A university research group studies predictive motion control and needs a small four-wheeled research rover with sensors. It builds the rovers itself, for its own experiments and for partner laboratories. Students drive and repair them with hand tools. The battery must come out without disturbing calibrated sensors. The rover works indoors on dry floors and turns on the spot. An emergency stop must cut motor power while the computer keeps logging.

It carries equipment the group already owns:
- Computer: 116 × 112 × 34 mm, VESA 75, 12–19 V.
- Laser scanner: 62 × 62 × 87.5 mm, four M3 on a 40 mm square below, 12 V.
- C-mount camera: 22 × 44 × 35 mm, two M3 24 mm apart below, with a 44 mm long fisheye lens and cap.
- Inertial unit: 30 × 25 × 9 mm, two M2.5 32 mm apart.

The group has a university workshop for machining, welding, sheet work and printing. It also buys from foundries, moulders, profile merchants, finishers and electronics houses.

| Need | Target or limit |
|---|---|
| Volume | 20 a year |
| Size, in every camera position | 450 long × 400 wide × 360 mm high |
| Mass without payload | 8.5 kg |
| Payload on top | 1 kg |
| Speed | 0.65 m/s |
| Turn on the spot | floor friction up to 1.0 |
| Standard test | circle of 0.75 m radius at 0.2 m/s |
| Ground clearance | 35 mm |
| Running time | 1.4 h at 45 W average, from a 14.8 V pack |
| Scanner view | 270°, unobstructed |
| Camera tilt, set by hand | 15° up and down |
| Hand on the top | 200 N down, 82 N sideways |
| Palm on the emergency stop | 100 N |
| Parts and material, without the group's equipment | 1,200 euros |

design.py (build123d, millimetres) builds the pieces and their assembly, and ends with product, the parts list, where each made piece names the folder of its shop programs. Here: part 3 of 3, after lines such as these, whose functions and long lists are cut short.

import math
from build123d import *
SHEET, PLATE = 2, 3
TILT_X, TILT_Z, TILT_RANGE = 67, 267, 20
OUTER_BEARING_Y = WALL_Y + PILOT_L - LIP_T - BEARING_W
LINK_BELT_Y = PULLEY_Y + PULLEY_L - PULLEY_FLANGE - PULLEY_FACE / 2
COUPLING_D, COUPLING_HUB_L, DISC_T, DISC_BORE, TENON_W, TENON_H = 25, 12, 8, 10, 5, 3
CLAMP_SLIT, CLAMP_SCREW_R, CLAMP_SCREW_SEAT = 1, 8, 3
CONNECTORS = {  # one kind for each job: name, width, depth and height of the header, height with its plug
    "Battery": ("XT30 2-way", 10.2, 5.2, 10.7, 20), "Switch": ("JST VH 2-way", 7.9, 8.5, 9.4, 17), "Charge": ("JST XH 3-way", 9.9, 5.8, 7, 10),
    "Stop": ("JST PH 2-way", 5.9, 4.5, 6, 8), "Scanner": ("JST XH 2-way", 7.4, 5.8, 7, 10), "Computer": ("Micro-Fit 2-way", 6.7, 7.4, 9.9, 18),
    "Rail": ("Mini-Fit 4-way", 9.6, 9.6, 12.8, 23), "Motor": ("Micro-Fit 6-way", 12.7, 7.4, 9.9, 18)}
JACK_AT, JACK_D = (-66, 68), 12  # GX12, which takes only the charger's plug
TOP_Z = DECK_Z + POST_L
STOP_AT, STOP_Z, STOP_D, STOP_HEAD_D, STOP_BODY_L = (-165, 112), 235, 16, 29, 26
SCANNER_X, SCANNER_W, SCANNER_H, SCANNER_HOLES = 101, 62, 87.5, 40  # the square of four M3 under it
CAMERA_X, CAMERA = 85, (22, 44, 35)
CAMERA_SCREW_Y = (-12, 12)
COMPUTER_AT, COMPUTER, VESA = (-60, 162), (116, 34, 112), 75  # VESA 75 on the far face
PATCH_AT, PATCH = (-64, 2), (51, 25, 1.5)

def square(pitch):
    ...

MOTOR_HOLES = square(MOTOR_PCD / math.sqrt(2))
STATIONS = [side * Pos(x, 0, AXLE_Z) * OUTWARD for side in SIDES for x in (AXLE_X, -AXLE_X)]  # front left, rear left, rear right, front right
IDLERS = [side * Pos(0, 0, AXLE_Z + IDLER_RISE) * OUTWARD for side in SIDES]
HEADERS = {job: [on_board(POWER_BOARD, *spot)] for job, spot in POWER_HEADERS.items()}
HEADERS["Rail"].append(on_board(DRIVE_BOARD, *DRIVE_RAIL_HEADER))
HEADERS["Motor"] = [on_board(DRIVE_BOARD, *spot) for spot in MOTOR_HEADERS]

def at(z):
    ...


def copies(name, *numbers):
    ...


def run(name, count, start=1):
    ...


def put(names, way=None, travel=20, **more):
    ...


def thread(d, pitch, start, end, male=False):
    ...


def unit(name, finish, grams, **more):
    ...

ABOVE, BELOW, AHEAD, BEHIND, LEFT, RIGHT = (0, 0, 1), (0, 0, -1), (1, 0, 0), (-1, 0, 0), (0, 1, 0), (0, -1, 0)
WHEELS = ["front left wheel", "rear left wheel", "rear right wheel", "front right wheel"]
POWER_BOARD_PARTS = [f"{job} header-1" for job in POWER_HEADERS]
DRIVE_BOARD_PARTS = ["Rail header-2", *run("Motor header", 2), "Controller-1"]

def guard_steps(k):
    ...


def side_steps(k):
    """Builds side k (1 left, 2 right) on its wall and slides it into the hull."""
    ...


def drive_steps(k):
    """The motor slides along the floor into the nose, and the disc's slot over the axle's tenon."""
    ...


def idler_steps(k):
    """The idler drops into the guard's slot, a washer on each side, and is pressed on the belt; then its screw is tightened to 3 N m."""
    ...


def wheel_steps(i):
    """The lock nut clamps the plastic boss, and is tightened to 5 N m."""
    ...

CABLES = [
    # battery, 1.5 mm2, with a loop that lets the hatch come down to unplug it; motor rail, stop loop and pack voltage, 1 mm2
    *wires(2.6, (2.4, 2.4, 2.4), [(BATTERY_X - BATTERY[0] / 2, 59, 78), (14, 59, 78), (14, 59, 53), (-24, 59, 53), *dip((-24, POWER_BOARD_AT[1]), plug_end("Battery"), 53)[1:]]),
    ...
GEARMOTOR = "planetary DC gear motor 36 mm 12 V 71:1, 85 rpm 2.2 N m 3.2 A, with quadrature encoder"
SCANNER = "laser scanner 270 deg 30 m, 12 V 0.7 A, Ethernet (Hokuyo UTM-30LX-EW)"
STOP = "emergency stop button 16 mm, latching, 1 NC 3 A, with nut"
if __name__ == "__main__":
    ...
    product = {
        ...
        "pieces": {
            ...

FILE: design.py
            "Link belt": unit("timing belt 570-3GT-9", "black rubber", 13, material="rubber CR"),
            "Coupling hub": unit("clamp hub for an Oldham coupling 25, bore 8, 4.7 N m", "aluminium", 14, material="aluminium 7075-T6",
                                 threads=[thread(3, 0.5, *[(x, CLAMP_SCREW_R, COUPLING_HUB_L / 2) for x in (-CLAMP_SLIT / 2, -9)])]),
            "Coupling disc": unit("disc for an Oldham coupling 25, 4.7 N m", "black plastic", 4, material="acetal (POM)"),
            "Gearmotor": unit(GEARMOTOR, "zinc steel", 440, threads=[thread(3, 0.5, (x, y, 0), (x, y, -6)) for x, y in MOTOR_HOLES]),
            "Gearmotor shaft": unit(GEARMOTOR, "steel", 12),
            "Controller": unit("microcontroller module 5 V (Arduino Nano)", "#1f4e8c plastic", 7),
            "Controller plug": unit("mini USB plug of a moulded lead", "#23388c plastic", 3),
            **{f"{job} {part}": unit(f"{kind} {part}", "white plastic" if "JST" in kind else "black plastic", 1) for job, (kind, *_) in CONNECTORS.items() for part in ("header", "plug")},
            "Battery": unit("lithium-ion battery pack 14.8 V 5.2 Ah 20 A, with protection, balancer and thermistor", "#23407a plastic", 520),
            "Battery strap": unit("hook-and-loop strap 20 x 250", "black fabric", 5, material="fabric"),
            "Stop button": unit(STOP, "red plastic", 14, threads=[thread(STOP_D, 1, (0, 0, 0), (0, 0, -10), male=True)]),
            "Stop button nut": unit("panel nut M16 x 1", "black plastic", 1, threads=[thread(STOP_D, 1, (0, 0, 0), (0, 0, 4))]),
            "Charge socket": unit("keyed panel socket GX12 2-way 5 A, for a 16.8 V 2 A lithium charger", "chrome", 6, threads=[thread(JACK_D, 1, (0, 0, 0), (0, 0, -8), male=True)]),
            "Charge socket nut": unit("panel nut M12 x 1", "chrome", 2, threads=[thread(JACK_D, 1, (0, 0, 0), (0, 0, 3))]),
            "Grommet": unit("push-in rubber grommet, bore 11, for a 15 hole in a 3 mm panel", "black rubber", 1, material="rubber EPDM"),
            "Cover grommet": unit("push-in rubber grommet, bore 11, for a 15 hole in a 2 mm panel", "black rubber", 1, material="rubber EPDM"),
            "Lead clip": unit("self-adhesive cable clip 4.5", "black plastic", 0.5, material="PA6"),
            "Tie mount": unit("self-adhesive cable tie mount 19 x 19", "white plastic", 1, material="ABS"),
            "Cable tie": unit("cable tie 3.6 x 100", "black plastic", 0.5, material="PA6", flexible=True),
            "Hook-and-loop patch": unit("self-adhesive hook-and-loop tape 25 x 51", "black fabric", 1, material="fabric"),
            "Inertial unit": unit("inertial measurement unit 5 V 0.2 W (VectorNav VN-100 Rugged)", "#c8382c paint", 15),
            "Inertial unit plug": unit("keyed 10-way plug of the inertial unit's lead", "black plastic", 3),
            "Scanner": unit(SCANNER, "#1c1c1e plastic", 240, threads=[thread(3, 0.5, (x, y, 0), (x, y, 6)) for x, y in square(SCANNER_HOLES)]),
            "Scanner frame": unit(SCANNER, "#e8701a paint", 30),
            "Scanner cap": unit(SCANNER, "#242426 plastic", 30),
            "Camera": unit("USB 3 machine-vision camera 5 V 3 W, C mount", "#2c2c2e paint", 55,
                           threads=[*[thread(3, 0.5, (0, y, 0), (0, y, 5)) for y in CAMERA_SCREW_Y],
                                    thread(25.4, 0.794, (CAMERA[0] / 2, 0, CAMERA[2] / 2), (CAMERA[0] / 2 - 5, 0, CAMERA[2] / 2))]),
            "Lens": unit("fisheye lens 1.8 mm, C mount", "#303032 paint", 135, threads=[thread(25.4, 0.794, (0, 0, 0), (0, 0, -4), male=True)]),
            "Lens cap": unit("push-on lens cap 48", "#e4e4e6 plastic", 6, material="LDPE"),
            "Computer": unit("mini computer 12-19 V 30 W, VESA 75", "#121214 plastic", 650,
                             threads=[thread(4, 0.7, (x, 0, z), (x, -7, z)) for x, z in square(VESA)]),
            "USB hub": unit("USB hub 5 V, three ports, with its lead and mounting tape", "black plastic", 35),
            "Wireless stick": unit("USB wireless LAN stick 5 V", "#30e040 plastic", 4),
            "USB plug": unit("USB plug of a moulded lead", "black plastic", 5),
            "Angled USB plug": unit("angled USB plug of a moulded lead", "black plastic", 5),
            "Network plug": unit("RJ45 plug of the scanner's lead", "black plastic", 4),
            "Power plug": unit("DC plug 5.5 x 2.5 of a moulded lead", "black plastic", 4),
        },
        "bodies": {
            "frame": ["Hull-1"],
            **{name: [*[f"{piece}-{i}" for piece in ("Axle", "Bearing spacer", "Key", "Axle pulley", "Pulley set screw", "Wheel hub", "Hub set screw", "Wheel centre", "Tyre",
                                                     "Wheel washer", "Wheel nut")], *run("Bearing inner ring", 2, 2 * i - 1),
                      *([*run("Coupling hub", 2, i), *run("Coupling screw", 2, i), f"Coupling disc-{(i + 1) // 2}", f"Gearmotor shaft-{(i + 1) // 2}"] if i % 2 else [])]
               for i, name in enumerate(WHEELS, 1)},
            **{f"{side} idler": run("Idler outer ring", 2, 2 * k - 1) for k, side in ((1, "left"), (2, "right"))},
            "camera": ["Camera tray-1", "Camera-1", "Camera screw-1", "Camera screw-2", "Lens-1", "Lens cap-1", "Angled USB plug-3"],
        },
        # Set screws, and screws that have no lock nut, go in with medium threadlocker.
        "joins": [
            # clinch nuts and standoffs also take the sheet into their undercut
            *[[f"{nut}-{n + 1}", f"{sheet}-{n // each + 1}", "press"] for nut, sheet, count, each in (
                ("Angle nut", "Corner angle", 16, 4), ("Deck nut", "Deck", 7, 7), ("Cover nut", "Deck", 4, 4), ("Standoff", "Deck", 8, 8),
                ("Motor bracket nut", "Motor bracket", 4, 2), ("Guard nut", "Belt guard", 10, 5), ("Tray nut", "Battery tray", 2, 2),
                ("Post nut", "Front post", 4, 4), ("Stop bracket nut", "Left post", 2, 2), ("Top plate nut", "Top plate", 6, 6),
                ("Inertial unit nut", "Top plate", 2, 2), ("Scanner tray nut", "Sensor bracket", 4, 4), ("Bearing inner ring", "Axle", 8, 2),
            ) for n in range(count)],
            *[[f"Bore circlip-{i}", f"Bearing housing-{i}", "snap"] for i in range(1, 5)],
            *[[f"Coupling hub-{n}", shaft, "clamp"] for n, shaft in enumerate(("Axle-1", "Gearmotor shaft-1", "Axle-3", "Gearmotor shaft-2"), 1)],
            ["Main switch-1", "Deck-1", "snap"], ["Grommet-1", "Deck-1", "snap"], ["Cover grommet-1", "Deck cover-1", "snap"],
            *[[name, board, "solder"] for board, names in (("Power board-1", POWER_BOARD_PARTS), ("Drive board-1", DRIVE_BOARD_PARTS)) for name in names],
            ["Lead clip-1", "Belt guard-2", "glue"], ["Lead clip-2", "Left post-1", "glue"],
            *[[name, "Battery tray-1", "tie"] for name in run("Battery strap", 2)],  # looped through the slots and closed by hook and loop
            *[[name, "Battery tray-1", "glue"] for name in ("Battery pad-1", *run("Battery bumper", 2))],
            ["Tie mount-1", "Deck-1", "glue"], ["Hook-and-loop patch-1", "Top plate-1", "glue"],
            ["USB hub-1", "Computer upright-1", "glue"],  # double-sided tape
            ["Lens cap-1", "Lens-1", "press"],  # pulled off by hand before a run
            # the plugs hold by their contact springs or latches, and pull out by hand
            ["Inertial unit plug-1", "Inertial unit-1", "press"], ["Controller plug-1", "Controller-1", "press"],
            *[[f"{job} plug-{n}", f"{job} header-{n}", "press"] for job, places in HEADERS.items() for n in range(1, len(places) + 1)],
            ["Wireless stick-1", "USB hub-1", "press"], ["Angled USB plug-1", "USB hub-1", "press"], ["Angled USB plug-3", "Camera-1", "press"],
            *[[name, "Computer-1", "press"] for name in ("Angled USB plug-2", "USB plug-1", "USB plug-2", "Network plug-1", "Power plug-1")],
        ],
        "joints": [
            *[{"name": name, "type": "hinge", "on": "frame", "moves": name, "at": list((place * at(y)).position), "axis": LEFT} for name, place, y in (
                *[(name, station, OUTER_BEARING_Y) for name, station in zip(WHEELS, STATIONS)],
                ("left idler", IDLERS[0], LINK_BELT_Y), ("right idler", IDLERS[1], LINK_BELT_Y))],
            {"name": "camera tilt", "type": "hinge", "on": "frame", "moves": "camera", "at": [TILT_X, 0, TILT_Z], "axis": LEFT,
             "range": [-TILT_RANGE, TILT_RANGE], "holds_by": ["Camera tray-1", "Sensor bracket-1"]},
        ],
        "stops": [{"joint": "camera tilt", "at": end, "between": ["Camera tray-1", "Tilt screw-2"]} for end in (-TILT_RANGE, TILT_RANGE)],
        "couples": [couple for k, side, driven, towed in ((1, "left", *WHEELS[:2]), (2, "right", *WHEELS[2:])) for couple in (
            {"follows": towed, "drive": driven, "between": [f"Axle pulley-{2 * k}", f"Axle pulley-{2 * k - 1}"], "belt": f"Link belt-{k}"},
            # the idler turns the other way because it runs on the belt's back; the belt isn't crossed
            {"follows": f"{side} idler", "drive": driven, "between": [f"Idler outer ring-{2 * k}", f"Axle pulley-{2 * k - 1}"], "belt": f"Link belt-{k}", "crossed": True})],
        # Straight from the gearmotor: 85 rpm, 0.65 m/s. Skidding round with the payload asks 1.5 to 2.1 N m a side;
        # the drivers stop at 2.3 N m, under the 2.5 with which the tyres would climb a wall.
        "drives": [{"joint": joint, "by": [f"Gearmotor-{k}", f"Gearmotor shaft-{k}"], "rated": 2.2, "peak": 2.3, "speed": 510, "brake": False}
                   for k, joint in enumerate(WHEELS[::2], 1)],
        "rolls": {"along": AHEAD, "wheels": [[name, f"Tyre-{i}"] for i, name in enumerate(WHEELS, 1)]},
        "tools": [{"on": "Top plate-1", "at": [*PATCH_AT, TOP_Z + SHEET], "payload_kg": 1}],
        "carries": [{"on": ["Top plate-1"], "newtons": 10}],
        # Supply: battery 14.8 V, 20 A, behind the 15 A main fuse on the power board; 9.4 A at most are drawn.
        #   Charge socket 16.8 V, 2 A: through a blocking diode, so that its pins are dead, and a 3 A fuse.
        #   Motor rail 14.8 V, 6.7 A peak: through a 7.5 A fuse and a soft-start MOSFET switch to the drive board, by 1 mm2 wires.
        #   Left and right motor, 3.2 A, pulsed to 12 V: a DRV8245 bridge each, which itself limits the current to 3.3 A and shuts down when hot;
        #     through a contact of the brake relay, by two 0.5 mm2 cores of the motor's lead.
        #   Left and right encoder, 5 V, 10 mA: the controller, by the other four cores. Swapped motor plugs harm nothing; all others differ.
        #   Stop loop 12 V, 35 mA: from the step-down converter through the stop button, by its own lead. The button or the main switch opens it, and
        #     then both the MOSFET switch cuts the rail and the brake relay moves each motor from its bridge on to a 2.2 ohm brake resistor.
        #     The controller reads the loop, and after a stop keeps the bridges asleep until it is told to start again. There is no holding brake.
        #   Electronics rail 14.8 V, 2.7 A: through a 5 A fuse and the 6 A main switch, by its 0.75 mm2 pair.
        #   Pack voltage, 0.3 mA: from that rail through a divider to the controller, by the motor rail's fourth wire. It is reported to the computer;
        #     at 13.6 V the controller warns, and at 12.8 V it stops the motors and has the computer shut down.
        #   Scanner 12 V, 0.7 A: step-down converter on that rail, by its power lead; its data by Ethernet.
        #   Computer 14.8 V, 2 A: outlet on that rail, by the DC lead. Its USB, 5 V, feeds camera, hub, wireless stick, inertial unit and controller.
        "cables": CABLES,
        "order": [
            put("Hull-1"), *guard_steps(1), *guard_steps(2), *side_steps(1), *side_steps(2), *idler_steps(1), *idler_steps(2), *drive_steps(1), *drive_steps(2),
            put("Lead clip-1", LEFT),
            {"group": "power board", "steps": [put("Power board-1"), put(POWER_BOARD_PARTS, BELOW)]},

            {"group": "drive board", "steps": [put("Drive board-1"), put(DRIVE_BOARD_PARTS, BELOW)]},
            {"group": "front post", "steps": [put("Front post-1"), put(run("Post nut", 4), BEHIND, 30), put("Mast foot-1", AHEAD), put(run("Mast screw", 2), AHEAD)]},
            {"group": "left post", "steps": [
                put("Left post-1"), put(run("Stop bracket nut", 2), RIGHT, 30), put("Stop bracket-1", LEFT, 40), put(run("Stop bracket screw", 2), LEFT),
                put("Stop button-1", ABOVE, 35), put("Stop button nut-1", BELOW, 30), put("Lead clip-2", BEHIND)]},
            {"group": "deck", "steps": [
                put("Deck-1"), put(run("Deck nut", 7) + run("Cover nut", 4), BELOW), put(run("Standoff", 8), ABOVE), put("Grommet-1", ABOVE),
                put("Deck cover-1", ABOVE), put("Cover grommet-1", ABOVE), put(run("Cover screw", 4), ABOVE),
                put(["Main switch-1", "Charge socket-1", "Tie mount-1"], ABOVE, 35), put("Charge socket nut-1", BELOW, 30),
                put(run("Post foot", 2), ABOVE), put(run("Foot screw", 4), BELOW), put("Computer upright-1", ABOVE), put(run("Upright screw", 3), ABOVE),
                put("@power board", BELOW), put("@drive board", BELOW), put(run("Board screw", 8), BELOW, 30),
                put([f"{job} plug-1" for job in ("Switch", "Charge", "Stop", "Scanner", "Computer")] + run("Rail plug", 2), BELOW), put("Controller plug-1", RIGHT, 10)]},
            put("@deck", ABOVE, 40), put(run("Deck screw", 8), ABOVE), put([*run("Motor plug", 2), "Battery plug-1"], BELOW, 50),
            {"group": "hatch", "steps": [
                put("Battery tray-1"), put(run("Tray nut", 2), ABOVE, 25), put("Battery pad-1", ABOVE, 25), put("Battery bumper-1", RIGHT), put("Battery bumper-2", LEFT),
                put("Hatch-1", BELOW), put(run("Tray screw", 2), BELOW), put("Battery-1", ABOVE, 30), put(run("Battery strap", 2), in_place="threaded")]},
            put("@hatch", BELOW, 55), put(run("Hatch screw", 4), BELOW),
            put("Rear post-1", ABOVE, 35), put("@left post", ABOVE, 35), put(copies("Post screw", 1, 2, 7, 8), AHEAD), put(copies("Post screw", 3, 4, 5, 6), BEHIND),
            put("@front post", ABOVE), put(run("Mast foot screw", 4), ABOVE),
            put("Computer-1", RIGHT, 40), put(run("Computer screw", 4), LEFT), put("USB hub-1", LEFT),
            put(["Wireless stick-1", "Angled USB plug-1"], ABOVE), put("Angled USB plug-2", AHEAD, 12),
            put(["USB plug-1", "USB plug-2", "Network plug-1", "Power plug-1"], BEHIND),
            {"group": "top plate", "steps": [
                put("Top plate-1"), put(run("Top plate nut", 2), LEFT), put(run("Top plate nut", 2, 3), RIGHT), put(run("Top plate nut", 2, 5), BEHIND),
                put(run("Inertial unit nut", 2), BELOW), put(["Inertial unit-1", "Hook-and-loop patch-1"], ABOVE), put(run("Inertial unit screw", 2), ABOVE)]},
            put("@top plate", ABOVE, 30), put(run("Top plate screw", 2), RIGHT), put(run("Top plate screw", 2, 3), LEFT), put(run("Top plate screw", 2, 5), AHEAD),
            put("Inertial unit plug-1", BEHIND),
            {"group": "sensor bracket", "steps": [put("Sensor bracket-1"), put(run("Scanner tray nut", 2), RIGHT), put(run("Scanner tray nut", 2, 3), LEFT)]},
            put("@sensor bracket", AHEAD), put(run("Mast screw", 2, 3), AHEAD),
            {"group": "scanner", "steps": [put("Scanner tray-1"), put(["Scanner-1", "Scanner frame-1", "Scanner cap-1"], ABOVE, 35), put(run("Scanner screw", 4), BELOW)]},
            put("@scanner", AHEAD, 70), put(run("Scanner tray screw", 2), LEFT), put(run("Scanner tray screw", 2, 3), RIGHT),
            {"group": "camera", "steps": [
                put("Camera tray-1"), put("Camera-1", ABOVE, 30), put(run("Camera screw", 2), BELOW), put("Lens-1", AHEAD), put("Lens cap-1", AHEAD), put("Angled USB plug-3", BEHIND)]},
            put("@camera", AHEAD, 45), put(run("Tilt screw", 2), LEFT), put(run("Tilt screw", 2, 3), RIGHT),
            *[put(run(name, 2, start), way, 10) for name in ("Tilt washer", "Tilt nut") for start, way in ((1, RIGHT), (3, LEFT))],
            put("Cable tie-1", in_place="tied"),
            *[step for i in range(1, 5) for step in wheel_steps(i)],
        ],
        "show": [
            {"move": {"roll": 400}, "seconds": 2},
            {"move": {"camera tilt": 15}, "seconds": 0.8}, {"move": {"camera tilt": -15}, "seconds": 1}, {"move": {"camera tilt": 0}, "seconds": 0.6},
            {"move": {"roll": 0}, "seconds": 2},
        ],
        "spec": {"grams": 7000, "volts": 14.8, "watts": 45, "run_hours": 1.4, "loads": [
            *[{"on": "Top plate-1", "newtons": newtons, "way": way, "at": [*PATCH_AT, TOP_Z + SHEET]} for newtons, way in ((200, BELOW), (82, LEFT))],
            {"on": "Stop bracket-1", "newtons": 100, "way": BELOW, "at": [*STOP_AT, STOP_Z]}]},
    }
